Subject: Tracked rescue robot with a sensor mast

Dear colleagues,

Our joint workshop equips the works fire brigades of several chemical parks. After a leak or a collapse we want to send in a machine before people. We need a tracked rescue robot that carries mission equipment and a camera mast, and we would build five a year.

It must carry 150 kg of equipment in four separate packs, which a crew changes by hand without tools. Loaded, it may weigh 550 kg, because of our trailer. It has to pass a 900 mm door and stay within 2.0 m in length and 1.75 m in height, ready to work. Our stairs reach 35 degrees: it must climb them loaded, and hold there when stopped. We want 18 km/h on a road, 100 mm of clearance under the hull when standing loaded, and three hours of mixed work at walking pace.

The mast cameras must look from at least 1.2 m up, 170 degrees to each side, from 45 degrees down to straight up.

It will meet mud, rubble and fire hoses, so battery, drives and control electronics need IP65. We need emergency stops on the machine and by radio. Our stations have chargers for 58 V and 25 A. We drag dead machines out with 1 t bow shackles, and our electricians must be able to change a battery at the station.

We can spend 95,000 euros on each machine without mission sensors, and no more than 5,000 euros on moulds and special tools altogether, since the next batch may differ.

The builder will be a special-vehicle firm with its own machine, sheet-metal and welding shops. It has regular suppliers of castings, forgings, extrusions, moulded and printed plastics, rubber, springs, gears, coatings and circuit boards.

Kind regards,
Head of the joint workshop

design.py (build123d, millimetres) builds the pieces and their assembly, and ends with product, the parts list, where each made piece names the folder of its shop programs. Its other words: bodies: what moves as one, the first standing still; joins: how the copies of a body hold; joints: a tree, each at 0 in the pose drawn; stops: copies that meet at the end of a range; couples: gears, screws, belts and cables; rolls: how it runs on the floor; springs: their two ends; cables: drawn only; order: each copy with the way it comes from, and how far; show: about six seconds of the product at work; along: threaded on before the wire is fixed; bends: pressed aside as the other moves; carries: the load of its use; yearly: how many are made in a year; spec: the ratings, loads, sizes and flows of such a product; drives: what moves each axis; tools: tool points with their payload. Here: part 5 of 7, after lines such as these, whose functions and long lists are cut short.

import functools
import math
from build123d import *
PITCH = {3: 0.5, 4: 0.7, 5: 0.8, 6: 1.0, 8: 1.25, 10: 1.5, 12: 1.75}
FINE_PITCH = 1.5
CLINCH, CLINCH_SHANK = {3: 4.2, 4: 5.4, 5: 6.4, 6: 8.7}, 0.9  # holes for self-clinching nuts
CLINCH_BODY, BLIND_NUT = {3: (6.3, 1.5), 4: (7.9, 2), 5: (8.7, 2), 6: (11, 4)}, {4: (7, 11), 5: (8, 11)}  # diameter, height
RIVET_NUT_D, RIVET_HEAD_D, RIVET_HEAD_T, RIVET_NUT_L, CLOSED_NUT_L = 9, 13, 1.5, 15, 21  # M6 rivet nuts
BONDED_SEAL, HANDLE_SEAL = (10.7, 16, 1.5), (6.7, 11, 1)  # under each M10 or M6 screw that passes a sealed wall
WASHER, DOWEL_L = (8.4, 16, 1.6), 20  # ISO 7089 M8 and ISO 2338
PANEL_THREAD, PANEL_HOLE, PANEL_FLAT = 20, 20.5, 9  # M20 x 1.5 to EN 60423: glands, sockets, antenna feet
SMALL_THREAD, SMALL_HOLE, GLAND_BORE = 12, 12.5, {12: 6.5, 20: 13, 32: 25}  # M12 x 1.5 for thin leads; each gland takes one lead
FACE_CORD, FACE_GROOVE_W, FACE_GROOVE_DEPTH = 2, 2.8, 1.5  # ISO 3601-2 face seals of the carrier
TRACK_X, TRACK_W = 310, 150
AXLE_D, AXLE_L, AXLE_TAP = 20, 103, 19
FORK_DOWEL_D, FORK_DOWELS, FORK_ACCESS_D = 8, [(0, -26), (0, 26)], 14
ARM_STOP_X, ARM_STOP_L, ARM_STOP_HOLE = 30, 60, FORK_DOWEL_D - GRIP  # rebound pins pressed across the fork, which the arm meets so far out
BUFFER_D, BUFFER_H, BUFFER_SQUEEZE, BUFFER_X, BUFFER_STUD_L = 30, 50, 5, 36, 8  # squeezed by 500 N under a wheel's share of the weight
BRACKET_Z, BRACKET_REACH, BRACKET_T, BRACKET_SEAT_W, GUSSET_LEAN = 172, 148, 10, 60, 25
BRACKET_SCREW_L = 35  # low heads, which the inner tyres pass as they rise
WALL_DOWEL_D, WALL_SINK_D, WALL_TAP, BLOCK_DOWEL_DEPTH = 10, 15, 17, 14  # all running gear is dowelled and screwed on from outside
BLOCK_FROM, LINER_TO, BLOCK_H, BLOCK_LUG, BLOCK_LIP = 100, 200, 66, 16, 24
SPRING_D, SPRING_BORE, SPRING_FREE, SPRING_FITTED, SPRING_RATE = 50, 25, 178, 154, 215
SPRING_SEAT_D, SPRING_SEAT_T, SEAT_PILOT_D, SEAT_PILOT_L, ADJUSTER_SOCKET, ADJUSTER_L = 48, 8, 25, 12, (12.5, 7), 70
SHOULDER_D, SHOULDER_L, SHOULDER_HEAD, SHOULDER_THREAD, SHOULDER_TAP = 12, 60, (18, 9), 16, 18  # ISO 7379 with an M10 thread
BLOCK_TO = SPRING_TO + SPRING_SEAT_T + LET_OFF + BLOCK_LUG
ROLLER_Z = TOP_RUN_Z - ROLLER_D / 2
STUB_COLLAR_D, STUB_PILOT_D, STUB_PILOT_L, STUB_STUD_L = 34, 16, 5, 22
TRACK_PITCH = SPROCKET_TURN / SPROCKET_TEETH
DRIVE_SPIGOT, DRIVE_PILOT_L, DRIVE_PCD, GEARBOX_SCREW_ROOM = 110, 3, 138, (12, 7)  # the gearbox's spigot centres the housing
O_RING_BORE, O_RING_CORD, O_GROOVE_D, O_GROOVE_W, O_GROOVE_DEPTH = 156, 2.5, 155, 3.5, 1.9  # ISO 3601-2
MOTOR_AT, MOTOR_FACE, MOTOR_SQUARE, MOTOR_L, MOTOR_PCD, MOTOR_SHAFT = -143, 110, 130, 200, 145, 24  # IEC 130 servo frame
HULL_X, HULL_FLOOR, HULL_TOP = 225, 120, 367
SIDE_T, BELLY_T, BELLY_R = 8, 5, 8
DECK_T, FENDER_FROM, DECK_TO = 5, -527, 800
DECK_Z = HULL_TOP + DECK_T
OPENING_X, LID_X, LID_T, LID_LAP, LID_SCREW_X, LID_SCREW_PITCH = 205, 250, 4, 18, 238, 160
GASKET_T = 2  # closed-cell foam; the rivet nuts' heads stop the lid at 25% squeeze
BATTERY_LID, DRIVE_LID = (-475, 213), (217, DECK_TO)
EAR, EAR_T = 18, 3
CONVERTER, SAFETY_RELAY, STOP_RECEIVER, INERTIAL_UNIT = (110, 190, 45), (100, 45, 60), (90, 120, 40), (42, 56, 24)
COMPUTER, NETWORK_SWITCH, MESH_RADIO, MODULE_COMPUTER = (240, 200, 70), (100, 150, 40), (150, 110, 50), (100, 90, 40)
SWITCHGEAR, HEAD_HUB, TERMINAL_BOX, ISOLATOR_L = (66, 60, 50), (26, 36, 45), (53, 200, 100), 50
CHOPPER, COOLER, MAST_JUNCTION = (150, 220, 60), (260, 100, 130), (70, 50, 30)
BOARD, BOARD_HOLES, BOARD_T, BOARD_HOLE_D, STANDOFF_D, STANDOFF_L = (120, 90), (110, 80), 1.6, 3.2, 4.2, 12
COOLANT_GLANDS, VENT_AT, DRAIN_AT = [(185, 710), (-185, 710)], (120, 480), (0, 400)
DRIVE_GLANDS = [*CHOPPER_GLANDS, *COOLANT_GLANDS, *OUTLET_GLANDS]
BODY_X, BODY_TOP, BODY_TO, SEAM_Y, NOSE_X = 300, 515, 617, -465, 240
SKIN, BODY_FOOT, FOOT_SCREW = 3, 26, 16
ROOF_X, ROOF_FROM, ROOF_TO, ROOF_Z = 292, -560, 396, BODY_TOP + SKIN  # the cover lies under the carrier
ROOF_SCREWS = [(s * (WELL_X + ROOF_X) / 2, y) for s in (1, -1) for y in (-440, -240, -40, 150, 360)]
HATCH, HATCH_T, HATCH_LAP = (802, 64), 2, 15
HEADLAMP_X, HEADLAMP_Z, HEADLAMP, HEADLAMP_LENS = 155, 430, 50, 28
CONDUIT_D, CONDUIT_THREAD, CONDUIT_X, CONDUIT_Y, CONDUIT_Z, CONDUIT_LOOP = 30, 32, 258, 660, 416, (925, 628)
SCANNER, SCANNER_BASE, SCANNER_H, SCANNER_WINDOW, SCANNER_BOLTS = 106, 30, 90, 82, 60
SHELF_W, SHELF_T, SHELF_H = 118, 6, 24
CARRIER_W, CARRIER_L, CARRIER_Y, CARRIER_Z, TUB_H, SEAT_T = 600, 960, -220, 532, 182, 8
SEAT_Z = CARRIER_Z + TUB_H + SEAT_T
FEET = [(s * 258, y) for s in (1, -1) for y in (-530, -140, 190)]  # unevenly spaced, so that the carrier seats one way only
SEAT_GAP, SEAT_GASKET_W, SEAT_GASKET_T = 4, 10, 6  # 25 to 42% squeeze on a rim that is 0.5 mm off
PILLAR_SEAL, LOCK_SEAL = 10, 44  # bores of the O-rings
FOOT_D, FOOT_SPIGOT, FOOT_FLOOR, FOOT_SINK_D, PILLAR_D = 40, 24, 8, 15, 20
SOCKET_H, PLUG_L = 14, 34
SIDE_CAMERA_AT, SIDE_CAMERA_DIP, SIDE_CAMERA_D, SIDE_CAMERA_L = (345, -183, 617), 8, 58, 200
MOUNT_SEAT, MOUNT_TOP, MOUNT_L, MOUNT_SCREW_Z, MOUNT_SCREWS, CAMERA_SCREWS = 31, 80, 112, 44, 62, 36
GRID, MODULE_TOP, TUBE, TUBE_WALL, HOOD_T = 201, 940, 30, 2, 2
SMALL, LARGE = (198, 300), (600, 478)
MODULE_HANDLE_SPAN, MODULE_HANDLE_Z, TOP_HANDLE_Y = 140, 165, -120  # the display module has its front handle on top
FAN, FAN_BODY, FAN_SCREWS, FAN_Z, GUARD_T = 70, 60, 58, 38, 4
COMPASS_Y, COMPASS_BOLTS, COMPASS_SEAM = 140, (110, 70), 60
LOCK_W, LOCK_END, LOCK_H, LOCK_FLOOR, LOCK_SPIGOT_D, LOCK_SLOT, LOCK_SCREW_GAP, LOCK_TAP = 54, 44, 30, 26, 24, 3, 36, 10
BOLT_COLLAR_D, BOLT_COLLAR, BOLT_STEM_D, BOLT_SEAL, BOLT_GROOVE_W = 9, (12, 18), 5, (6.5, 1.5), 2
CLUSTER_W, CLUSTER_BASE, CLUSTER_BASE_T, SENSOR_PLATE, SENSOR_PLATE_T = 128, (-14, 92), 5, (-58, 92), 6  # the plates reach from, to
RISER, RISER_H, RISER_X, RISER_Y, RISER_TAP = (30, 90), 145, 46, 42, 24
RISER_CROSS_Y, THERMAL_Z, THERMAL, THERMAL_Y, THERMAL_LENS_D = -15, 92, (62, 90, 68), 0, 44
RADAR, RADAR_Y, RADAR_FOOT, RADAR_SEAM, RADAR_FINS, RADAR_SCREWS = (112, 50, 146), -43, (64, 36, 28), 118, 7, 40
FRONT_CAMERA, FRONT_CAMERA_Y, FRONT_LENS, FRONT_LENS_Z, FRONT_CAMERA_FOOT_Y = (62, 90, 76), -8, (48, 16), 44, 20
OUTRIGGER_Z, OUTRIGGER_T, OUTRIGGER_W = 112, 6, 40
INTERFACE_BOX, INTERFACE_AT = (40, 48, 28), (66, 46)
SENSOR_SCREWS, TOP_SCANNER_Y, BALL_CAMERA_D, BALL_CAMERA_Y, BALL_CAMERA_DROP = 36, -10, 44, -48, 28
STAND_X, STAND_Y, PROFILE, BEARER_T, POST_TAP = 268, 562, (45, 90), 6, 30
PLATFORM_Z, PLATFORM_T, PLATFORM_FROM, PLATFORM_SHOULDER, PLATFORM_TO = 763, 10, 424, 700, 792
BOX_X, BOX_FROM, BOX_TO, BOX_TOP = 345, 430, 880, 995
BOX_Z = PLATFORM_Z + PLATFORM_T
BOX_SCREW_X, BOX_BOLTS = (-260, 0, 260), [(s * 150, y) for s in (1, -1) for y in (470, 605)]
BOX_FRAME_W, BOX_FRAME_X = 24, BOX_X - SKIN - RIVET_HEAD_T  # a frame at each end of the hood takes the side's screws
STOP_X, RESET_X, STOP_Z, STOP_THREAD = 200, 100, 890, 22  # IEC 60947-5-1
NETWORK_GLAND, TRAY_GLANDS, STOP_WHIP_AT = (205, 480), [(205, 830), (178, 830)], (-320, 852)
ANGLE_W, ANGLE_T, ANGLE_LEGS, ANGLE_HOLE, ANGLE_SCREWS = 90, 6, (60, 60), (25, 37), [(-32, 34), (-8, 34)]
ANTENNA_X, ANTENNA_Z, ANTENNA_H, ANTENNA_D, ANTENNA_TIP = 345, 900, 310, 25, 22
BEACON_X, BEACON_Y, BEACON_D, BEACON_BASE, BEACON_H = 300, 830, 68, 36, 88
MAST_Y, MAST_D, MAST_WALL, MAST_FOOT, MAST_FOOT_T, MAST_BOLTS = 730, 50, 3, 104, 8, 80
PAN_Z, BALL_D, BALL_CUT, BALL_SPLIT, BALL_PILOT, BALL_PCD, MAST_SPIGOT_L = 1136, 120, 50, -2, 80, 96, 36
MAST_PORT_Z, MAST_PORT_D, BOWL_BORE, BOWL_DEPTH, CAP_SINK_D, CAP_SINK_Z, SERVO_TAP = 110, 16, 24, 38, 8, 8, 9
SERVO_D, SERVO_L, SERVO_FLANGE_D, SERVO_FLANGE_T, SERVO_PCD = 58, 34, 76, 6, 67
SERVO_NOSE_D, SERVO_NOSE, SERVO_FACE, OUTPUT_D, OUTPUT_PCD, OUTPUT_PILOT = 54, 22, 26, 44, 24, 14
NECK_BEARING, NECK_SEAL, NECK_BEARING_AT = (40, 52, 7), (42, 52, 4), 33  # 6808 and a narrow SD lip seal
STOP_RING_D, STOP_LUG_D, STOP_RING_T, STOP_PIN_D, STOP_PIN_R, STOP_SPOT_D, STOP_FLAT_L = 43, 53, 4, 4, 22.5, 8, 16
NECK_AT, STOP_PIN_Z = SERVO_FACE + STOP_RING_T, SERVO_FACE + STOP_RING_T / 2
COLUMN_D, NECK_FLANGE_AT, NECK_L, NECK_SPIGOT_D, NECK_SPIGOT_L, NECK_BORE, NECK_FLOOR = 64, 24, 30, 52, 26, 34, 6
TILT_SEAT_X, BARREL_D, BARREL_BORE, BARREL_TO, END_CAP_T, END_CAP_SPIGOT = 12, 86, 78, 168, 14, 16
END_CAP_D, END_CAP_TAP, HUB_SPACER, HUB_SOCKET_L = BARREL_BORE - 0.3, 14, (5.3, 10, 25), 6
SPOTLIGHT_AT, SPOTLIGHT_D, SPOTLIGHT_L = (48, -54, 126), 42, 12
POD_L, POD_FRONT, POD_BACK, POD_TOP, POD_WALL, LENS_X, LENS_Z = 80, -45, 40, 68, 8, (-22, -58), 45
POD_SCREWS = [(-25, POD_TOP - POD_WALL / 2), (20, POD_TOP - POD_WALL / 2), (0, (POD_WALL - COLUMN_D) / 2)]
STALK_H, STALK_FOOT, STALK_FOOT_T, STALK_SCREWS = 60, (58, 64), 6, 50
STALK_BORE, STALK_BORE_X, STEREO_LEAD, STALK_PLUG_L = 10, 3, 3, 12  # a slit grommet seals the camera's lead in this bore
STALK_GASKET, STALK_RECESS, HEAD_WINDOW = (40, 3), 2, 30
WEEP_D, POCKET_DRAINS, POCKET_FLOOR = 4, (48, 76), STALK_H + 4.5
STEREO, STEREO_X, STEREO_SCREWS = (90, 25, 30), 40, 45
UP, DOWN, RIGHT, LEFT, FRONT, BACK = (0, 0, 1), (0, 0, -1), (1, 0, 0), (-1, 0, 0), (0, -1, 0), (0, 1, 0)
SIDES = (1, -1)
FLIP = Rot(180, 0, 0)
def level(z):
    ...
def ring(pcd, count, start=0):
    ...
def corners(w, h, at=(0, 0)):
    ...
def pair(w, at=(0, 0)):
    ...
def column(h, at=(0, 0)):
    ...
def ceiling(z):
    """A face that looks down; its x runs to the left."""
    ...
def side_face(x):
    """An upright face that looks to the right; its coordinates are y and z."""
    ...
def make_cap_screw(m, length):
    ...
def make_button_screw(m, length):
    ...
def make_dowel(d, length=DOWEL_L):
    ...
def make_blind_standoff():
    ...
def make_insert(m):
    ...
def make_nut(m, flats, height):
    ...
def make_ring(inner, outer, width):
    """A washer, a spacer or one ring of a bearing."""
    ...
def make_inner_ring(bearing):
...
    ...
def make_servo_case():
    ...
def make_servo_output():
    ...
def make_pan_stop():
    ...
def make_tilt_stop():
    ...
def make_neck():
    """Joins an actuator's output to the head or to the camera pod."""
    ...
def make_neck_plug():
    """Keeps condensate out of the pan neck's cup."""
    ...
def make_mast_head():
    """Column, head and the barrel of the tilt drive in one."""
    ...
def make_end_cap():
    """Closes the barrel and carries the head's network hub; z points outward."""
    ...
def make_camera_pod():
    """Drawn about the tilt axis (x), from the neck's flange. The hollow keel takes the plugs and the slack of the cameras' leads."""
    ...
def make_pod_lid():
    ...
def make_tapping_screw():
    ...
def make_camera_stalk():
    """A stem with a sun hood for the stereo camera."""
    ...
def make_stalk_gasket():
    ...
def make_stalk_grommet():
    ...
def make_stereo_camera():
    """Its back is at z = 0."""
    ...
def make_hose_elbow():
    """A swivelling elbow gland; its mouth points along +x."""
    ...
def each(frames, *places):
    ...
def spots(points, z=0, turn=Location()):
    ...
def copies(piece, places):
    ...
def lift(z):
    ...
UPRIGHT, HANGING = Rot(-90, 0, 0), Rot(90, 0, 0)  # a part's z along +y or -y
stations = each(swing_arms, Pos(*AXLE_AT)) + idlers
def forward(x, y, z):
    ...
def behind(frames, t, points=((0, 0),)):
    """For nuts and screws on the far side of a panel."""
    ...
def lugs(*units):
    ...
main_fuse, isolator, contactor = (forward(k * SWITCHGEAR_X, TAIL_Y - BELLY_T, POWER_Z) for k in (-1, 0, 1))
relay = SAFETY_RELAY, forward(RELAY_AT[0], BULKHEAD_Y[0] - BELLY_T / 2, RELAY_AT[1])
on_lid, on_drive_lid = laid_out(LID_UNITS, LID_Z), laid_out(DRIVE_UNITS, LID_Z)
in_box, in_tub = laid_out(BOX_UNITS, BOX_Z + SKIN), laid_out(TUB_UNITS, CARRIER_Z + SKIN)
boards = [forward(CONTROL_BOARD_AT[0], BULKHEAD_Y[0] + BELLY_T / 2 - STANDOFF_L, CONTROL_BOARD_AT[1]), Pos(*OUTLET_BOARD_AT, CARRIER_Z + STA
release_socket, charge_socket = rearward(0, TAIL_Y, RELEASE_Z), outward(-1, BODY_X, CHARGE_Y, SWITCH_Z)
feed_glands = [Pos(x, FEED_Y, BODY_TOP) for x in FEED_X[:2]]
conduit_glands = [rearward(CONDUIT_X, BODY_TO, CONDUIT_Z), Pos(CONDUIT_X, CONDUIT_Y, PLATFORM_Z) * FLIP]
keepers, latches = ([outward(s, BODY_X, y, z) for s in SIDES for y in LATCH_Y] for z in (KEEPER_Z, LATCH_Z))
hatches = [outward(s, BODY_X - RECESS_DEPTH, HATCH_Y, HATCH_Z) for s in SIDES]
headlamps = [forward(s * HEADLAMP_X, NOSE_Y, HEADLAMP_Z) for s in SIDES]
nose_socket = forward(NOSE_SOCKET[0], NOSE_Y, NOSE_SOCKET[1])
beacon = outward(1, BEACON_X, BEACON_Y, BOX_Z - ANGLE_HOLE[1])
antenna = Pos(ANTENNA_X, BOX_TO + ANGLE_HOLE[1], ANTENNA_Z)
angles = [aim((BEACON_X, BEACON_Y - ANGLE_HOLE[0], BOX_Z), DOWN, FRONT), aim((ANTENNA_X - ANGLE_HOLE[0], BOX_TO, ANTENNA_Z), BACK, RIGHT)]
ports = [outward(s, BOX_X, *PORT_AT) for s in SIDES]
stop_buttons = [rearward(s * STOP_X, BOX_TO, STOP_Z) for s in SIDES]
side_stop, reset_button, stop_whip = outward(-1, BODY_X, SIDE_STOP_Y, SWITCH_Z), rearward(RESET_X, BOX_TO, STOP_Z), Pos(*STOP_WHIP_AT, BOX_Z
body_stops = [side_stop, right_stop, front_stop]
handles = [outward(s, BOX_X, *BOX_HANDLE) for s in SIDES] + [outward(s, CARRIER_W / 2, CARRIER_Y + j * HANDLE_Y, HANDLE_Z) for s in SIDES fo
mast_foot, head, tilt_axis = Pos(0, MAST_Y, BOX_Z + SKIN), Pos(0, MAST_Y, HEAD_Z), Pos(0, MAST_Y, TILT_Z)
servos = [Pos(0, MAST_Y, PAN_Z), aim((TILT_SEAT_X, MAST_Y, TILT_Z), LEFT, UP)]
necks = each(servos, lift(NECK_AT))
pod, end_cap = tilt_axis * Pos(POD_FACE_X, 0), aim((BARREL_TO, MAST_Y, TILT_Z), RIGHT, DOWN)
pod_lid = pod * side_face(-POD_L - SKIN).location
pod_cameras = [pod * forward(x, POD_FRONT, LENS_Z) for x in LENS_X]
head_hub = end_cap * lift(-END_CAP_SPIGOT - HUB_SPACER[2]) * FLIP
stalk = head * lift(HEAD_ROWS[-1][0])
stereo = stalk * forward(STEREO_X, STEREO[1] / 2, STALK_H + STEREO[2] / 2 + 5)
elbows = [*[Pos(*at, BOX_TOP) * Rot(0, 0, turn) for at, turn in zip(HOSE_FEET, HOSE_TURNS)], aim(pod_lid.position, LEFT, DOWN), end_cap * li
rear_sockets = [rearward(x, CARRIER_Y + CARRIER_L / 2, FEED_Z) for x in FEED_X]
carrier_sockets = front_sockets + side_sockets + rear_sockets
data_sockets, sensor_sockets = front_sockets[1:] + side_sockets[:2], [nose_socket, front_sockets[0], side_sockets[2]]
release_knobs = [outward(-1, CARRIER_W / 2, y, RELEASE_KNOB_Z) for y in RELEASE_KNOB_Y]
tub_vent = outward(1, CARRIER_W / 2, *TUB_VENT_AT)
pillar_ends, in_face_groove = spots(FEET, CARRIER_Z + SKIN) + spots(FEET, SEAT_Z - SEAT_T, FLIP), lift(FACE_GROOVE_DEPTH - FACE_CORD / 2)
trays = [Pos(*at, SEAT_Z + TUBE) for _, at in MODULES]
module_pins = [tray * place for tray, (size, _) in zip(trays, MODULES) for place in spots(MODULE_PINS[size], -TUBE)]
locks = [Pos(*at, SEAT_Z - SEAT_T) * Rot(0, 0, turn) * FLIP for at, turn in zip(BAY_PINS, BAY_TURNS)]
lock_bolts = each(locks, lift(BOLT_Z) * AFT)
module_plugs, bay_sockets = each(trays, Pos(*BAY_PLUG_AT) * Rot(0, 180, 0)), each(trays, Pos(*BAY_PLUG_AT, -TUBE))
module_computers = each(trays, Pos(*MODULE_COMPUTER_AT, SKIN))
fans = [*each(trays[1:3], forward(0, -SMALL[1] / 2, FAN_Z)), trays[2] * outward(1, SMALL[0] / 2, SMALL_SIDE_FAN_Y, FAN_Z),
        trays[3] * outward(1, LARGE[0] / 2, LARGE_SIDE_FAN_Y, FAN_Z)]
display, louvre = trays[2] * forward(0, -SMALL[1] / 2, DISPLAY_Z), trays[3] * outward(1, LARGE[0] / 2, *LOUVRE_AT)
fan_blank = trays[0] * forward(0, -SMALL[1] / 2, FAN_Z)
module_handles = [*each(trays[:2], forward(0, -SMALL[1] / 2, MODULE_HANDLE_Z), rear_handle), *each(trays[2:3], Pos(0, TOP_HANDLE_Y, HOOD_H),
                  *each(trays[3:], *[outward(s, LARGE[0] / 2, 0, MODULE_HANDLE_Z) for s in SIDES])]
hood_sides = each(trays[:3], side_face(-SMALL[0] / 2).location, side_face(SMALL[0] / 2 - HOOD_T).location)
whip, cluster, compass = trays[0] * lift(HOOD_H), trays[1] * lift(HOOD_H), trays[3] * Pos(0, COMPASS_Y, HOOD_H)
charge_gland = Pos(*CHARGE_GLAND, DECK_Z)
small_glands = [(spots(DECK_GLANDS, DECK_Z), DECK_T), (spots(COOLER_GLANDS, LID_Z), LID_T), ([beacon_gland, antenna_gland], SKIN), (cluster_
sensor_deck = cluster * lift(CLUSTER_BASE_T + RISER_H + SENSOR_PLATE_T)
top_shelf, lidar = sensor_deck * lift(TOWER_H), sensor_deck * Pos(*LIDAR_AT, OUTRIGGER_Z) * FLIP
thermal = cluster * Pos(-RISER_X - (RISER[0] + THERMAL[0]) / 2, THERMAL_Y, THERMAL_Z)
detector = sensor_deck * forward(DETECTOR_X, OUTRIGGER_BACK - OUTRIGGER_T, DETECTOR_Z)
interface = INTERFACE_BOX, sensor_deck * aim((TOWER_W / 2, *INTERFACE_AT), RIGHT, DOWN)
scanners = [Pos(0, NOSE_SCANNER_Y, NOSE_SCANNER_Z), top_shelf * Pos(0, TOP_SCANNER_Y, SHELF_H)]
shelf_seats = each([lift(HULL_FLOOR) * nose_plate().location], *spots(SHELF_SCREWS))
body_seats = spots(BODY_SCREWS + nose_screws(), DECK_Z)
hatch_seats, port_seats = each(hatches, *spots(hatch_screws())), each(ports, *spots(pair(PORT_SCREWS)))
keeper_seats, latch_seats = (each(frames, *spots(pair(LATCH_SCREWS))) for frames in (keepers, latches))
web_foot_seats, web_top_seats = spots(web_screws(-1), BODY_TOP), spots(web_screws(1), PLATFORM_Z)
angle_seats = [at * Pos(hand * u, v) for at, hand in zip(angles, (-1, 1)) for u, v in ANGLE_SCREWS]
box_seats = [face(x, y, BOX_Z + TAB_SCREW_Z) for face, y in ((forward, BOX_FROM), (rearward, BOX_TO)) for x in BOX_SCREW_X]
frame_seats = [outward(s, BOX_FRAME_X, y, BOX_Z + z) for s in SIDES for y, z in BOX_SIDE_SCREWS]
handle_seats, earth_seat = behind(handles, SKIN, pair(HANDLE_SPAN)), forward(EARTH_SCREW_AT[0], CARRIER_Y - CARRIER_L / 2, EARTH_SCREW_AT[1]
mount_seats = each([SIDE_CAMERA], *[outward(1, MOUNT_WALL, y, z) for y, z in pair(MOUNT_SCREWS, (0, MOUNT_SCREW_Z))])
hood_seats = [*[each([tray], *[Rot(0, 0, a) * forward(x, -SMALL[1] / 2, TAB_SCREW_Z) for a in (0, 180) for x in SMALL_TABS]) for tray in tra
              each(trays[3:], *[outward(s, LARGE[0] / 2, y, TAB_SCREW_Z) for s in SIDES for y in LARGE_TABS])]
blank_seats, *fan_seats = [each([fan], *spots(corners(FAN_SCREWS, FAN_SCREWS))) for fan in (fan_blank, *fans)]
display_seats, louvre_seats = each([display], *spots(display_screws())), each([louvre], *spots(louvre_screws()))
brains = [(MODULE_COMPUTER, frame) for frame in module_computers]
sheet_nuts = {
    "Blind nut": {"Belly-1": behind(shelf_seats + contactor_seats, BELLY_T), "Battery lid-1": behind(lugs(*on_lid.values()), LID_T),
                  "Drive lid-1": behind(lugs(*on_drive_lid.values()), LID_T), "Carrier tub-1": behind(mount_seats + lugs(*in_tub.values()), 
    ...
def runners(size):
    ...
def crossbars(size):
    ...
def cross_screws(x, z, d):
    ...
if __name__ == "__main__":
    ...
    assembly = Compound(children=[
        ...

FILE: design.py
        lift(DECK_Z) * make_battery_gasket(),  # Battery gasket-1
        lift(DECK_Z) * make_drive_gasket(),  # Drive gasket-1
        lift(LID_Z - LID_T) * make_battery_lid(),  # Battery lid-1
        lift(LID_Z - LID_T) * make_drive_lid(),  # Drive lid-1
        lift(LID_Z) * make_controller_gasket(),  # Controller gasket-1
        lift(LID_Z + RIVET_HEAD_T) * make_controller_lid(),  # Controller lid-1
        *copies(make_cap_screw(6, 20), spots(lid_screws(DRIVE_LID) + lid_screws(BATTERY_LID), LID_Z)),  # Lid screw
        *copies(make_cap_screw(6, 20), spots(controller_screws(), LID_Z + RIVET_HEAD_T + LID_T)),  # Lid screw
        Pos(*VENT_AT, LID_Z) * make_stopper(PANEL_THREAD),  # Breather-1
        on_lid["24 V"][1] * make_unit(CONVERTER, 7),  # Converter 24 V-1
        on_lid["12 V"][1] * make_unit(CONVERTER, 7),  # Converter 12 V-1
        relay[1] * make_unit(SAFETY_RELAY),  # Safety relay-1
        on_drive_lid["chopper"][1] * make_unit(CHOPPER, 9),  # Brake chopper-1
        on_drive_lid["cooler"][1] * make_cooler(),  # Cooling unit-1
        on_lid["inertial"][1] * make_unit(INERTIAL_UNIT),  # Inertial unit-1
        boards[0] * make_control_board(),  # Control board-1
        boards[1] * make_outlet_board(),  # Outlet board-1
        *copies(make_ring(3, STANDOFF_D, STANDOFF_L), each(boards[:1], *spots(corners(*BOARD_HOLES), -STANDOFF_L))),  # Standoff
        *copies(make_blind_standoff(), each(boards[1:], *spots(corners(*BOARD_HOLES), -STANDOFF_L))),  # Blind standoff
        *copies(make_cap_screw(3, 8), each(boards, *spots(corners(*BOARD_HOLES), BOARD_T))),  # Board screw

        lift(DECK_Z) * make_body_shell(),  # Body shell-1
        lift(DECK_Z) * make_nose_cover(),  # Nose cover-1
        lift(BODY_TOP) * make_roof_cover(),  # Roof cover-1
        *copies(make_button_screw(5, 10), spots(ROOF_SCREWS, ROOF_Z)),  # Roof screw
        *copies(make_button_screw(6, 12), each(body_seats, lift(SKIN))),  # Body screw
        *copies(make_side_recess(), hatches),  # Side recess
        *copies(make_side_hatch(), hatches),  # Side hatch
        *copies(make_button_screw(4, 8), each(hatch_seats + port_seats, lift(HATCH_T))),  # Hatch screw
        isolator * make_isolator(),  # Isolator-1
        *copies(make_gland(CONDUIT_THREAD), conduit_glands),  # Conduit gland
        *copies(make_panel_nut(CONDUIT_THREAD), behind([main_fuse, isolator], BELLY_T) + behind(conduit_glands[:1], SKIN)),  # Large panel nut
        *copies(make_keeper(), keepers),  # Latch keeper
        *copies(make_latch(), latches),  # Toggle latch
        *copies(make_button_screw(4, 8), each(keeper_seats + latch_seats, lift(2))),  # Latch screw
        *copies(make_headlamp(), headlamps),  # Headlamp
        *copies(make_lens(HEADLAMP_LENS, 6), each(headlamps, lift(10))),  # Headlamp lens
        scanners[0] * make_nose_shelf(),  # Nose shelf-1
        scanners[0] * make_scanner_cowl(),  # Scanner cowl-1
        *copies(make_cap_screw(5, 16), each(shelf_seats, lift(SHELF_T))),  # Shelf screw
        *copies(make_scanner_body(), scanners),  # Scanner body
        *copies(make_scanner_window(), scanners),  # Scanner window
        *copies(make_cap_screw(5, 16), behind(scanners, SHELF_T, corners(SCANNER_BOLTS, SCANNER_BOLTS))),  # Scanner screw

        *copies(make_stand_post(), spots(pair(2 * STAND_X, (0, STAND_Y)), BODY_TOP)),  # Stand post
        lift(BODY_TOP - SKIN - BEARER_T) * make_stand_bearer(),  # Stand bearer-1
        *copies(make_cap_screw(12, 35), spots(stand_bolts(), BODY_TOP - SKIN - BEARER_T, FLIP) + spots(stand_bolts(), BOX_Z)),  # Stand screw
        lift(BODY_TOP) * make_stand_web(),  # Stand web-1
        *copies(make_cap_screw(5, 10), each(web_foot_seats, lift(SKIN))),  # Web foot screw
        *copies(make_cap_screw(5, 16), each(web_top_seats, lift(PLATFORM_T))),  # Web screw
        lift(PLATFORM_Z) * make_platform(),  # Platform-1
        lift(BOX_Z) * make_box_tray(),  # Box tray-1
        *copies(make_cap_screw(6, 12), spots(BOX_BOLTS, BOX_Z + SKIN)),  # Tray screw
        angles[0] * make_beacon_angle(),  # Beacon angle-1
        angles[1] * make_antenna_angle(),  # Antenna angle-1
        *copies(make_button_screw(5, 12), each(angle_seats, lift(ANGLE_T))),  # Angle screw
        beacon * make_threaded_base(BEACON_D - 4, BEACON_BASE),  # Beacon base-1
        beacon * lift(BEACON_BASE) * make_lens(BEACON_D, BEACON_H - BEACON_BASE),  # Beacon lens-1
        antenna * make_threaded_base(ANTENNA_D, ANTENNA_H - ANTENNA_TIP),  # Rod antenna-1
        antenna * lift(ANTENNA_H - ANTENNA_TIP) * make_lens(ANTENNA_D + 3, ANTENNA_TIP),  # Antenna tip-1
        in_box["computer"][1] * make_unit(COMPUTER, 11),  # Computer-1
        in_box["radio"][1] * make_unit(MESH_RADIO, 7),  # Mesh radio-1
        in_box["receiver"][1] * make_unit(STOP_RECEIVER),  # Stop receiver-1
        in_box["junction"][1] * make_unit(MAST_JUNCTION),  # Mast junction-1
        lift(BOX_Z) * make_box_hood(),  # Box hood-1
        *copies(make_box_frame(), [lift(BOX_Z) * side_face(x).location for x in (BOX_FRAME_X - SKIN, -BOX_FRAME_X)]),  # Box frame
        *copies(make_box_gasket(), [lift(BOX_Z) * side_face(x).location for x in (BOX_FRAME_X, -BOX_FRAME_X - GASKET_T)]),  # Box gasket
        *copies(make_box_side(), [lift(BOX_Z) * side_face(x).location for x in (BOX_X - SKIN, -BOX_X)]),  # Box side
        *copies(make_button_screw(6, 16), each(frame_seats, lift(BOX_X - BOX_FRAME_X))),  # Side screw
        *copies(make_port_cover(), ports),  # Port cover
        *copies(make_button_screw(4, 10), box_seats),  # Box screw
        *copies(make_handle(), handles),  # Handle
        *copies(make_ring(*HANDLE_SEAL), handle_seats),  # Handle seal
        *copies(make_cap_screw(6, 16), each(handle_seats, lift(HANDLE_SEAL[2]))),  # Handle screw
        *copies(make_stop_button(), [*body_stops, *stop_buttons]),  # Stop button
        reset_button * make_push_button(22, 16),  # Reset button-1
        *copies(make_panel_nut(STOP_THREAD), behind([*body_stops, *stop_buttons, reset_button], SKIN)),  # Button nut

        mast_foot * make_mast_foot(),  # Mast foot-1

        mast_foot * lift(MAST_FOOT_T) * make_mast_tube(),  # Mast tube-1
        *copies(make_cap_screw(8, 20), spots(mast_bolts(), BOX_Z + SKIN + MAST_FOOT_T)),  # Mast screw
        Pos(0, MAST_Y, BOX_TOP) * make_mast_grommet(),  # Mast grommet-1
        mast_foot * Pos(0, -MAST_D / 2, MAST_FOOT_T + MAST_PORT_Z) * Rot(90, 0, 0) * make_port_grommet(),  # Port grommet-1
        servos[0] * make_pan_bowl(),  # Pan bowl-1
        *copies(make_button_screw(5, 12), [servos[0] * face.location for face in round_about(MAST_D / 2, -BALL_CUT - MAST_SPIGOT_L / 2, 3)]),  # Bowl screw
        servos[0] * make_pan_cap(),  # Pan cap-1
        *copies(make_cap_screw(4, 16), each(servos[:1], *spots(ring(BALL_PCD, 4, 45), CAP_SINK_Z))),  # Cap screw
        *copies(make_servo_case(), servos),  # Actuator case
        *copies(make_servo_output(), servos),  # Actuator output
        *copies(make_cap_screw(4, 12), each(servos[:1], *spots(ring(SERVO_PCD, 4), SERVO_FLANGE_T)) + behind(servos[1:], 0, ring(SERVO_PCD, 4))),  # Actuator screw
        *copies(make_outer_ring(NECK_BEARING), each(servos, lift(NECK_BEARING_AT))),  # Neck bearing outer
        *copies(make_inner_ring(NECK_BEARING), each(servos, lift(NECK_BEARING_AT))),  # Neck bearing inner
        *copies(make_lip_seal(NECK_SEAL), each(servos, lift(BALL_CUT - NECK_SEAL[2]))),  # Neck seal
        servos[0] * lift(SERVO_FACE) * make_pan_stop(),  # Pan stop-1
        servos[1] * lift(SERVO_FACE) * make_tilt_stop(),  # Tilt stop-1
        *copies(make_dowel(STOP_PIN_D), each(servos, Pos(0, STOP_PIN_R, STOP_PIN_Z) * UPRIGHT)),  # Stop pin
        *copies(make_neck(), necks),  # Neck
        *copies(make_cap_screw(4, 16), each(necks, *spots(ring(OUTPUT_PCD, 4, 45), NECK_FLOOR))),  # Neck screw
        necks[0] * lift(NECK_L + NECK_SPIGOT_L) * make_neck_plug(),  # Neck plug-1
        head * make_mast_head(),  # Mast head-1
        *copies(make_insert(4), each(servos[1:], *spots(ring(SERVO_PCD, 4), SERVO_FLANGE_T, FLIP)) + each([stalk], *spots(column(STALK_SCREWS)))),  # Insert
        *copies(make_button_screw(4, 12), each([pod], *cross_screws(-NECK_SPIGOT_L / 2, 0, COLUMN_D))),  # Cross screw
        *copies(make_button_screw(4, 12), each([tilt_axis], *cross_screws(BARREL_TO - END_CAP_SPIGOT / 2, 0, BARREL_D))),  # Cross screw
        *copies(make_button_screw(4, 12), each([head], *cross_screws(0, NECK_SPIGOT_L / 2, COLUMN_D))),  # Cross screw
        pod * make_camera_pod(),  # Camera pod-1
        pod_cameras[0] * make_barrel_camera(26),  # Pod colour camera-1
        pod_cameras[1] * make_barrel_camera(34),  # Pod thermal camera-1
        pod_lid * make_pod_lid(),  # Pod lid-1
        *copies(make_tapping_screw(), behind([pod_lid], 0, POD_SCREWS)),  # Pod screw
        end_cap * make_end_cap(),  # End cap-1
        head_hub * make_head_hub(),  # Head hub-1
        *copies(make_ring(*HUB_SPACER), behind(lugs((HEAD_HUB, head_hub)), 0)),  # Head spacer
        *copies(make_cap_screw(5, 40), each(lugs((HEAD_HUB, head_hub)), lift(EAR_T))),  # Spacer screw
        *copies(make_hose_elbow(), elbows),  # Hose elbow
        head * forward(*SPOTLIGHT_AT) * lift(2 - SPOTLIGHT_L) * make_lens_hood(SPOTLIGHT_D, SPOTLIGHT_L),  # Spotlight-1
        stalk * make_camera_stalk(),  # Camera stalk-1
        stalk * lift(STALK_RECESS - STALK_GASKET[1]) * make_stalk_gasket(),  # Stalk gasket-1
        stalk * Pos(STALK_BORE_X, 0, POCKET_FLOOR) * make_stalk_grommet(),  # Stalk grommet-1
        *copies(make_cap_screw(4, 12), each([stalk], *spots(column(STALK_SCREWS), STALK_FOOT_T))),  # Stalk screw
        stereo * make_stereo_camera(),  # Stereo camera-1
        *copies(make_button_screw(3, 8), behind([stereo], 4, pair(STEREO_SCREWS))),  # Stereo screw

        lift(CARRIER_Z) * make_carrier_tub(),  # Carrier tub-1
        forward(0, CARRIER_Y - CARRIER_L / 2 + SKIN, CARRIER_Z) * make_carrier_front(),  # Carrier front-1
        forward(0, CARRIER_Y + CARRIER_L / 2, CARRIER_Z) * make_carrier_back(),  # Carrier back-1
        earth_seat * make_button_screw(5, 10),  # Earth screw-1
        tub_vent * make_stopper(SMALL_THREAD),  # Carrier vent-1
        *copies(make_carrier_pillar(), spots(FEET, CARRIER_Z + SKIN)),  # Carrier pillar
        *copies(make_o_ring(PILLAR_SEAL, FACE_CORD), each(pillar_ends, in_face_groove)),  # Pillar O-ring
        *copies(make_carrier_foot(), spots(FEET, CARRIER_Z)),  # Carrier foot
        *copies(make_cap_screw(8, 25), spots(FEET, CARRIER_Z - FOOT_FLOOR, FLIP)),  # Foot screw
        in_tub["computer"][1] * make_unit(COMPUTER, 11),  # Computer-2
        in_tub["switch"][1] * make_unit(NETWORK_SWITCH),  # Ethernet hub-1
        SIDE_CAMERA * make_camera_mount(),  # Camera mount-1
        SIDE_CAMERA * make_side_camera(),  # Side camera-1
        SIDE_CAMERA * forward(0, 14 - SIDE_CAMERA_L / 2, 0) * make_lens_hood(SIDE_CAMERA_D, 14),  # Side camera lens-1
        *copies(make_cap_screw(5, 16), each(mount_seats, lift(10))),  # Mount screw
        *copies(make_cap_screw(5, 16), each([SIDE_CAMERA], *spots(column(CAMERA_SCREWS), MOUNT_SEAT + SHELF_T))),  # Mount screw
        lift(SEAT_Z - SEAT_T) * make_module_seat(),  # Module seat-1
        Pos(0, CARRIER_Y, SEAT_Z - SEAT_T - SEAT_GASKET_T) * make_seat_gasket(),  # Seat gasket-1
        *copies(make_button_screw(8, 25), spots(FEET, SEAT_Z)),  # Seat screw
        *copies(make_round_lock(), locks[::2]),  # Round lock
        *copies(make_slotted_lock(), locks[1::2]),  # Slotted lock
        *copies(make_lock_bolt(), lock_bolts),  # Lock bolt
        *copies(make_o_ring(*BOLT_SEAL), each(lock_bolts, lift(BOLT_SEAL_AT))),  # Bolt O-ring
        *copies(make_lock_spring(), each(lock_bolts, lift(BOLT_COLLAR[1]))),  # Lock spring
        *copies(make_lock_cap(), each(lock_bolts, lift(LOCK_END))),  # Lock cap
        *copies(make_o_ring(LOCK_SEAL, FACE_CORD), each(locks, in_face_groove)),  # Lock O-ring
        *copies(make_button_screw(5, 16), spots(LOCK_SCREWS, SEAT_Z)),  # Lock screw
        *copies(make_release_bush(), release_knobs),  # Release bush
        *copies(make_release_knob(), release_knobs),  # Release knob
        *copies(make_bay_socket(), bay_sockets),  # Bay socket
        charge_socket * make_socket("Charge"),  # Charge socket-1
        charge_socket * lift(SOCKET_H) * make_socket_cap("Charge"),  # Charge cap-1
        release_socket * make_socket("Release"),  # Release socket-1
        release_socket * lift(SOCKET_H) * make_socket_cap("Release"),  # Release cap-1
        *copies(make_socket("Sensor"), sensor_sockets),  # Sensor socket
        *copies(make_plug("Sensor"), each(sensor_sockets, lift(SOCKET_H))),  # Sensor plug
        rear_sockets[0] * make_socket("Signal"),  # Signal socket-1
        rear_sockets[0] * lift(SOCKET_H) * make_plug("Signal"),  # Signal plug-1
        rear_sockets[1] * make_socket("Power"),  # Power socket-1
        rear_sockets[1] * lift(SOCKET_H) * make_plug("Power"),  # Power plug-1
        *copies(make_socket("Network"), data_sockets + rear_sockets[2:]),  # Network socket
        *copies(make_socket_cap("Network"), each(data_sockets, lift(SOCKET_H))),  # Network cap
        rear_sockets[2] * lift(SOCKET_H) * make_plug("Network"),  # Network plug-1

        *copies(make_small_tray(), trays[:3]),  # Small tray
        *copies(make_small_runner(), each(trays[:3], *runners(SMALL))),  # Small runner
        *copies(make_small_crossbar(), each(trays[:3], *crossbars(SMALL))),  # Small crossbar
        trays[3] * make_large_tray(),  # Large tray-1
        *copies(make_large_runner(), each(trays[3:], *runners(LARGE))),  # Large runner
        *copies(make_large_crossbar(), each(trays[3:], *crossbars(LARGE))),  # Large crossbar
        *copies(make_master_pin(), module_pins[::2]),  # Master pin
        *copies(make_module_pin(), module_pins[1::2]),  # Module pin
        *copies(make_cap_screw(6, 12), each(module_pins, lift(TUBE + SKIN))),  # Pin screw
        *copies(make_module_plug(), module_plugs),  # Module plug
        *copies(make_unit(MODULE_COMPUTER, 5), module_computers),  # Module computer
        trays[0] * make_radio_hood(),  # Radio hood-1
        trays[1] * make_sensor_hood(),  # Sensor hood-1
        trays[2] * make_display_hood(),  # Display hood-1
        trays[3] * make_large_hood(),  # Large hood-1
        *copies(make_hood_side(), hood_sides[:-1]),  # Hood side
        hood_sides[-1] * make_fan_side(),  # Fan side-1
        *copies(make_button_screw(4, 8), sum(hood_seats, [])),  # Hood screw
        *copies(make_module_handle(), module_handles),  # Module handle
        *copies(make_cap_screw(6, 12), behind(module_handles, HOOD_T, pair(MODULE_HANDLE_SPAN))),  # Module screw
        *copies(make_fan(), fans),  # Fan
        *copies(make_button_screw(3, 8), each(sum(fan_seats, []), lift(GUARD_T))),  # Fan screw
        display * make_display(),  # Display-1
        louvre * make_louvre(),  # Louvre-1
        fan_blank * make_fan_blank(),  # Fan blank-1
        *copies(make_button_screw(3, 8), each(blank_seats, lift(HOOD_T)) + each(display_seats + louvre_seats, lift(GUARD_T))),  # Bezel screw
        *copies(make_whip_antenna(), [stop_whip, whip]),  # Whip antenna
        *copies(make_nut(8, 13, 6.8), behind([stop_whip], SKIN) + behind([whip], HOOD_T)),  # Whip nut
        compass * make_compass_base(),  # Compass base-1
        compass * make_compass_radome(),  # Compass radome-1
        *copies(make_cap_screw(6, 12), behind([compass], HOOD_T, corners(*COMPASS_BOLTS))),  # Compass screw

        cluster * make_cluster_base(),  # Cluster base-1
        *copies(make_cluster_riser(), each([cluster], *spots(pair(2 * RISER_X, (0, RISER_Y)), CLUSTER_BASE_T))),  # Cluster riser
        *copies(make_button_screw(8, 25), behind([cluster], HOOD_T, riser_screws()) + each([sensor_deck], *spots(riser_screws()))),  # Riser screw
        cluster * Pos(0, RADAR_Y) * make_radar(),  # Radar-1
        *copies(make_cap_screw(5, 12), behind([cluster], HOOD_T, pair(RADAR_SCREWS, (0, RADAR_Y))) + each(lugs(interface), lift(EAR_T))),  # Instrument screw
        thermal * make_thermal_camera(),  # Thermal camera-1
        *copies(make_cap_screw(5, 40), each([thermal * side_face(THERMAL[0] / 2).location], *spots(THERMAL_SCREWS, RISER[0]))),  # Thermal screw
        sensor_deck * lift(-SENSOR_PLATE_T) * make_sensor_plate(),  # Sensor plate-1
        sensor_deck * make_front_camera(),  # Front camera-1
        sensor_deck * forward(0, FRONT_CAMERA_Y - FRONT_CAMERA[1] / 2, FRONT_LENS_Z) * make_lens_hood(*FRONT_LENS),  # Front camera lens-1
        sensor_deck * make_camera_tower(),  # Camera tower-1
        *copies(make_insert(5), behind([sensor_deck], 0, TOWER_FOOT) + each([top_shelf], *spots(TOWER_TOP)) + lugs(interface)),  # Tower insert
        lidar * make_lidar_foot(),  # Lidar foot-1
        lidar * make_lidar_head(),  # Lidar head-1
        interface[1] * make_unit(INTERFACE_BOX, 3),  # Lidar interface-1
        detector * make_gas_detector(),  # Gas detector-1
        *copies(make_button_screw(5, 16), behind([lidar], OUTRIGGER_T, pair(SENSOR_SCREWS)) + behind([detector], OUTRIGGER_T, column(SENSOR_SCREWS))),  # Sensor screw
        *copies(make_button_screw(5, 16), behind([sensor_deck], SENSOR_PLATE_T, CAMERA_FOOT + TOWER_FOOT)),  # Sensor screw
        *copies(make_cap_screw(5, 16), each([top_shelf], *spots([(0, BALL_CAMERA_Y), *TOWER_TOP], SHELF_T))),  # Cluster screw
        top_shelf * make_top_shelf(),  # Top shelf-1
        top_shelf * Pos(0, BALL_CAMERA_Y) * FLIP * make_ball_camera(),  # Ball camera-1

        *copies(make_cap_screw(5, 12), each(lugs(*on_drive_lid.values(), *on_lid.values()), lift(EAR_T))),  # Converter screw
        *copies(make_cap_screw(5, 10), each(lugs(relay, *in_box.values(), *in_tub.values(), *brains), lift(EAR_T))),  # Unit screw
        *copies(make_gland(), [charge_gland, *spots(DRIVE_GLANDS, LID_Z), *feed_glands, Pos(*NETWORK_GLAND, PLATFORM_Z) * FLIP]),  # Cable gland
        *copies(make_gland(SMALL_THREAD), [gland for glands, _ in small_glands for gland in glands]),  # Small gland
        *copies(make_panel_nut(SMALL_THREAD), [nut for panel in (*small_glands[:3], ([tub_vent], SKIN), small_glands[3]) for nut in behind(*panel)]),  # Small panel nut
        *copies(make_panel_nut(), behind([release_socket], BELLY_T) + behind([charge_gland], DECK_T) + behind(spots(DRIVE_GLANDS + [VENT_AT], LID_Z), LID_T)),  # Panel nut
        *copies(make_panel_nut(), behind([charge_socket, *feed_glands, *headlamps, nose_socket], SKIN) + behind([beacon], ANGLE_T)),  # Panel nut
        *copies(make_panel_nut(), behind(elbows[:2], SKIN) + behind([antenna], ANGLE_T)),  # Panel nut
        *copies(make_panel_nut(), behind(pod_cameras, POD_WALL) + behind([elbows[2], *carrier_sockets, *release_knobs], SKIN)),  # Panel nut
        *copies(make_panel_nut(), behind(bay_sockets, SEAT_T) + behind(module_plugs, SKIN)),  # Panel nut
    ])


# ---------------------------------------------------------------- pieces, joins and order of assembly

SHEET_ALU, BAR_ALU, PROFILE_ALU, STAINLESS = "aluminium 5052-H32", "aluminium 6061-T6", "aluminium 6063-T6", "stainless steel 303"
WHITE, GREY, SLATE, OLIVE, BLACK = "#e4ebf3 paint", "#6e706e paint", "#3a4c62 paint", "#55523f paint", "black paint"
GRAPHITE = "#1d2028 paint"
SIDE_NAMES = ("right", "left")
HIGH, LOW = (0, 0, 300), (0, 0, -300)


def made(material, finish, *names):
    return {name: {"folder": name.lower().replace(" ", "_"), "material": material, "finish": finish} for name in names}


def standard(size, *names):
    return {name: {"bought": size, "finish": "stainless steel"} for name in names}


def bought(what, grams, finish="black plastic", *threads, **more):
    return {"bought": what, "grams": grams, "finish": finish, **({"threads": list(threads)} if threads else {}), **more}


def female(m, plane, points, depth, pitch=None):
    return [{"male": False, "d": m, "pitch": pitch or PITCH[m], "from": tuple(plane.from_local_coords((x, y, 0))),
             "to": tuple(plane.from_local_coords((x, y, -depth)))} for x, y in points]


def male(m, length, pitch=None):
    return {"male": True, "d": m, "pitch": pitch or PITCH[m], "from": [0, 0, 0], "to": [0, 0, -length]}


def one(name, k):
    return f"{name}-{k + 1}"


def some(name, count, k=0):
    """The k-th set of count copies."""
    return [one(name, k * count + i) for i in range(count)]


def put(names, way=None, travel=60):
    return {"put": [names] if isinstance(names, str) else names, **({"from": list(way), "travel": travel} if way else {})}


def group(name, steps, way, travel):
    return [{"group": name, "steps": steps}, put("@" + name, way, travel)]


def reach(names, *path):
    """A step with several straight moves, from the piece's place outward."""
    return {**put(names), "path": [list(move) for move in path]}


def clinch(sheet, *leave):
    """Presses the sheet's nuts in; leave is the way out of the room that they are in."""
    by_way = {}
    for name, sheets in sheet_nuts.items():
        for k, (host, place) in enumerate((host, place) for host, places in sheets.items() for place in places):
            if host == sheet:
                by_way.setdefault(tuple(round(v, 6) + 0 for v in Plane(place).z_dir), []).append(one(name, k))
                joins.append([one(name, k), sheet, "press"])
    return [put(nuts, way) if Vector(way).dot(Vector(leave[0])) < 0 else reach(nuts, 14 * Vector(way), *leave) for way, nuts in by_way.items()]


def hinge(name, on, place, **more):
    return {"name": name, "type": "hinge", "on": on, "moves": name, "at": tuple(place.position), "axis": RIGHT, **more}


GEARBOX = "hypoid gearbox 10:1, 320 N m, hollow output 35 mm"
MOTOR = "water-cooled brushless servo motor 48 V 3.8 kW, 21 N m, 32 N m peak, to 5000 rpm, with 24 V spring-applied brake 25 N m and encoder"
WHEEL_BALL_BEARING, ROLLER_BALL_BEARING = "sealed ball bearing 6204-2RS, 20 x 47 x 14", "sealed ball bearing 6003-2RS, 17 x 35 x 10"
TAPER_BEARING = "tapered roller bearing 32008, 40 x 68 x 19"

pieces = {
    **made(SHEET_ALU, GREY, "Belly", "Hull side", "Bulkhead"),
    **made(BAR_ALU, GREY, "Battery rail", "Drain boss", "Bogie post", "Roller post", "Tensioner pad"),
    **made(SHEET_ALU, WHITE, "Deck"),
    **made("rubber EPDM", "black rubber", "Side skirt", "Mud flap", "Front flap"),
    **made("rubber NR", "black rubber", "Tyre"),
    **made(SHEET_ALU, "#c4c8cc paint", "Low back", "Low gusset", "Bracket back", "Bracket gusset", "Bracket seat"),
    **made(BAR_ALU, "aluminium", "Road wheel", "Return roller", "Hub plate", "Bearing spacer"),
    **made(BAR_ALU, GRAPHITE, "Bogie fork", "Tensioner block", "Bearing housing"),
    **made(BAR_ALU, "black anodised aluminium", "Swing arm", "Idler arm"),
    **made(STAINLESS, "stainless steel", "Bogie pin", "Wheel axle", "Roller stub", "Hub sleeve", "Guide sleeve", "Spring seat", "Spring plunger"),
    **made("alloy steel 42CrMo4", "zinc steel", "Sprocket shaft"),
    **made("acetal (POM)", "black plastic", "Sprocket", "Sprocket ring", "Guide liner"),
    **standard("ISO4762 M6x20", "Gearbox screw"),
    **standard("ISO4762 M8x35", "Block screw"),
    "Bracket screw": bought(f"low-head socket cap screw DIN 7984, M8 x {BRACKET_SCREW_L}, A2", 16, "stainless steel", male(8, BRACKET_SCREW_L),
                            material="stainless steel 304"),
    **standard(f"ISO2338 {WALL_DOWEL_D}x{DOWEL_L}", "Bracket dowel", "Block dowel"),
    **standard(f"ISO2338 {FORK_DOWEL_D}x{DOWEL_L}", "Fork dowel"),
    **standard(f"ISO2338 {FORK_DOWEL_D}x{ARM_STOP_L}", "Arm stop"),
    **standard("ISO4762 M8x25", "Motor screw"),
    **standard("ISO4762 M8x80", "Ring screw"),
    **standard("ISO7040 M8", "Ring nut", "Landing nut"),
    **standard("ISO7089 M8", "Ring washer", "Landing washer"),
    **standard("ISO4762 M10x25", "Fork screw"),
    **standard("ISO4762 M10x35", "Housing screw"),
    **standard("ISO4762 M10x70", "Guide screw"),
    **standard("ISO7380 M10x16", "Roller screw"),
    **standard("ISO7380 M10x25", "Wheel screw"),
    **standard("ISO7380 M10x50", "Sprocket screw"),
    **standard("ISO4026 M6x10", "Pin set screw", "Arm screw"),
    **standard(f"ISO4017 M12x{ADJUSTER_L}", "Adjuster"),
    **standard("ISO4035 M12", "Adjuster nut"),
    "Roller washer": bought("large washer DIN 440, 11 x 34 x 3", 19, "stainless steel", material="stainless steel 304"),
    "Wheel bearing outer": bought(WHEEL_BALL_BEARING, 72, "steel"),
    "Wheel bearing inner": bought(WHEEL_BALL_BEARING, 35, "steel"),
    "Roller bearing outer": bought(ROLLER_BALL_BEARING, 26, "steel"),
    "Roller bearing inner": bought(ROLLER_BALL_BEARING, 13, "steel"),
    "Wheel seal": bought("V-ring seal V-45A", 5, "black rubber", material="rubber NBR"),
    **{f"Clinch nut M{m}": {"bought": f"CLINCH M{m}"} for m in CLINCH},
    **{name: bought(f"closed self-clinching nut M{m}", 3, "stainless steel", *female(m, ceiling(-CLINCH_SHANK), [(0, 0)], BLIND_NUT[m][1] - 2))
       for name, m in (("Blind nut", 5), ("Blind nut M4", 4))},
    "Blind standoff": bought(f"closed self-clinching standoff M3 x {STANDOFF_L}", 1, "stainless steel", *female(3, level(STANDOFF_L), [(0, 0)], STANDOFF_L - 4)),

    **{name: bought(f"flat-head {name.lower()} M6", grams, "stainless steel", *female(6, level(0), [(0, 0)], depth))
       for name, grams, depth in (("Rivet nut", 5, RIVET_NUT_L), ("Closed rivet nut", 7, RIVET_NUT_L + 2))},
    "Housing seal": bought("bonded sealing washer M10, stainless with an NBR lip", 1, "stainless steel", material="stainless steel 316"),
    "Recoil spring": bought(f"extra heavy die spring ISO 10243, compression, {SPRING_D} x {SPRING_BORE}, free length {SPRING_FREE}, {SPRING_RATE} N/mm", 1150,
                            "blackened steel", material="spring steel"),
    "Shoulder screw": bought(f"shoulder screw ISO 7379, {SHOULDER_D} x {SHOULDER_L}, M10, class 12.9", 78, "zinc steel",
                             male(10, SHOULDER_L + SHOULDER_THREAD) | {"from": [0, 0, -SHOULDER_L]}, material="alloy steel 42CrMo4"),
    "Housing O-ring": {"bought": f"ORING {O_RING_BORE}x{O_RING_CORD}"},
    "Track": bought(f"endless corded rubber track belt, {TRACK_W} wide, {TRACK_PITCH:.1f} pitch, with wavy tread bars and drive lugs", 11500, "black rubber",
                    material="rubber NR"),
    "Rubber spring": bought(f"rubber buffer {BUFFER_D} x {BUFFER_H} with M8 stud, 70 Shore A, 100 N/mm", 52, "black rubber", male(8, BUFFER_STUD_L), material="rubber NR"),
    "Arm bush": bought("flanged bronze-PTFE plain bush ISO 3547, 25 x 28 x 16.5", 20, "bronze", material="phosphor bronze"),
    "Thrust washer": bought("bronze-PTFE thrust washer ISO 6525, 26 x 44 x 1.5", 12, "bronze", material="phosphor bronze"),
    "Circlip": bought("circlip DIN 472, 47 x 1.75", 7, "blackened steel", material="spring steel", flexible=True),
    "Shaft bearing cup": bought(TAPER_BEARING, 190, "steel"),
    "Shaft bearing cone": bought(TAPER_BEARING, 85, "steel"),
    "Shaft seal": bought("double-lip shaft seal DIN 3760 AS, 50 x 72 x 8", 25, "black rubber", material="rubber NBR"),
    "Shaft nut": bought("self-locking shaft nut KM8, M40 x 1.5", 85, "steel", *female(40, level(9), [(0, 0)], 9, FINE_PITCH)),
    "Shaft key": bought("parallel key DIN 6885 A, 10 x 8 x 50", 30, "steel", material="steel C45"),
    "Gearbox": bought(GEARBOX, 10500, "dark grey paint", *female(10, level(-SIDE_T), ring(DRIVE_PCD, 6), 18),
                      *female(6, level(-SIDE_T), GEARBOX_BOLTS, 18), *female(8, MOTOR_SEAT, ring(MOTOR_PCD, 4, 45), 18)),
    "Gearbox output": bought(GEARBOX, 1100, "steel"),
    "Gearbox input": bought(GEARBOX, 400, "steel"),
    "Motor housing": bought(MOTOR, 3000, BLACK),
    "Motor stator": bought(MOTOR, 5500, "copper"),
    "Motor rotor": bought(MOTOR, 3600, "steel"),
    "Motor brake": bought(MOTOR, 2900, "steel"),
    "Motor encoder": bought(MOTOR, 150),
}
pieces["Tensioner block"]["threads"] = female(12, side_face(BLOCK_TO), [(0, TRACK_X - HULL_X)], BLOCK_LUG)
pieces["Roller post"]["threads"] = female(10, level(0), [(0, ROLLER_Z - BRACKET_Z)], WALL_TAP) + female(8, level(0), BRACKET_BOLTS, WALL_TAP)
pieces["Roller stub"]["threads"] = [male(10, STUB_STUD_L) | {"from": [0, 0, -SIDE_T]}, *female(10, level(STUB_END), [(0, 0)], AXLE_TAP)]

bodies, joints, joins, stops, couples, bends, springs = {"hull": []}, [], [], [], [], [], []

# Every screw in a metal thread, the wheel and sprocket screws above all, goes in with medium thread locker.
# Bought rings, bushes, seals, keys and clinch nuts are drawn at nominal size; their own oversize or knurl grips
# Clinch nuts and standoffs are pressed into the loose plates. The hull is then MIG welded in a jig, and coated with its threads plugged.
# Posts and pads are welded all round, so that no screw of the running gear opens into the hull.
# The deck's seam runs unbroken round the hull: fillets along both sides and the tail, and a groove weld that fills the V at the nose.
joins += [[plate, other, "weld"] for plate in some("Hull side", 2) for other in ("Belly-1", "Deck-1", *some("Bulkhead", 2))]
joins += [[piece, "Belly-1", "weld"] for piece in some("Bulkhead", 2) + some("Battery rail", 2) + ["Drain boss-1", "Deck-1"]]
joins += [[piece, "Deck-1", "glue"] for piece in some("Side skirt", 2) + some("Mud flap", 2) + some("Front flap", 2)]
rivet_nuts = [nut for name, screws in (("Rivet nut", side_screws), ("Closed rivet nut", end_screws))
              for nut in some(name, len(screws(BATTERY_LID) + screws(DRIVE_LID)))]
joins += [[nut, "Deck-1", "crimp"] for nut in rivet_nuts]
hull_steps = [put("Belly-1"), *clinch("Belly-1", (0, 200, 0), HIGH), put("Drain boss-1", DOWN), put(some("Battery rail", 2), UP, 300),
              *group("front bulkhead", [put("Bulkhead-1"), *clinch("Bulkhead-1", HIGH), put(some("Standoff", 4), BACK)], UP, 300),
              *group("rear bulkhead", [put("Bulkhead-2"), *clinch("Bulkhead-2", HIGH)], UP, 300)]
for side, s in enumerate(SIDES):
    plate, posts, pads = one("Hull side", side), some("Bogie post", 2, side) + some("Roller post", 2, side), some("Tensioner pad", 2, side)
    joins += [[post, other, "weld"] for post in posts for other in (plate, "Belly-1")] + [[pad, plate, "weld"] for pad in pads]
    hull_steps += group(f"{SIDE_NAMES[side]} hull side", [put(plate), put(posts, (-s, 0, 0)), put(pads, (-s, 0, 0))], (s, 0, 0), 60)
hull_steps += [*group("deck", [put("Deck-1"), *clinch("Deck-1", LOW)], UP, 60), put(rivet_nuts, UP)]


def fit_station(k, name, carrier, holder, side):
    """A twin wheel on its live axle in the holder; returns its steps.

    The bearings are pressed onto the axle's collar by their inner rings, then into the holder by their outer rings and the spacer.
    The two wheel screws are tightened against each other.
    """
    facing = round(Plane(stations[k]).z_dir.X)
    out, back = (facing, 0, 0), (-facing, 0, 0)
    outers, inners, wheels, tyres, seals, screws = (
        some(n, 2, k) for n in ("Wheel bearing outer", "Wheel bearing inner", "Road wheel", "Tyre", "Wheel seal", "Wheel screw"))
    axle, clip, spacer = (one(n, k) for n in ("Wheel axle", "Circlip", "Bearing spacer"))
    bodies[carrier] += [*outers, spacer, clip]
    bodies[name] = [axle, *inners, *wheels, *tyres, *seals, *screws]
    joints.append(hinge(name, carrier, stations[k]))
    couples.append({"follows": name, "drive": f"{SIDE_NAMES[side]} sprocket", "between": [tyres[facing != SIDES[side]], one("Sprocket", side)],
                    "belt": one("Track", side)})
    joins.append([clip, holder, "snap"])
    joins.extend([[outer, holder, "press"] for outer in outers] + [[inner, axle, "press"] for inner in inners])
    steps = [*group(f"{name} axle", [put(axle), put([outers[0], inners[0]], back, 80), put(spacer, out, 80), put([outers[1], inners[1]], out, 80)], out, 100),
             put(clip, out, 60)]
    for wheel, tyre, seal, screw, way in zip(wheels, tyres, seals, screws, (out, back)):
        joins.extend([[tyre, wheel, "overmould"], [seal, wheel, "press"]])
        steps += [*group(wheel.lower(), [put(wheel), put(tyre) | {"in_place": "poured"}, put(seal, [-v for v in way])], way, 60), put(screw, way)]
    return steps


drive_steps, gear_steps = [], []
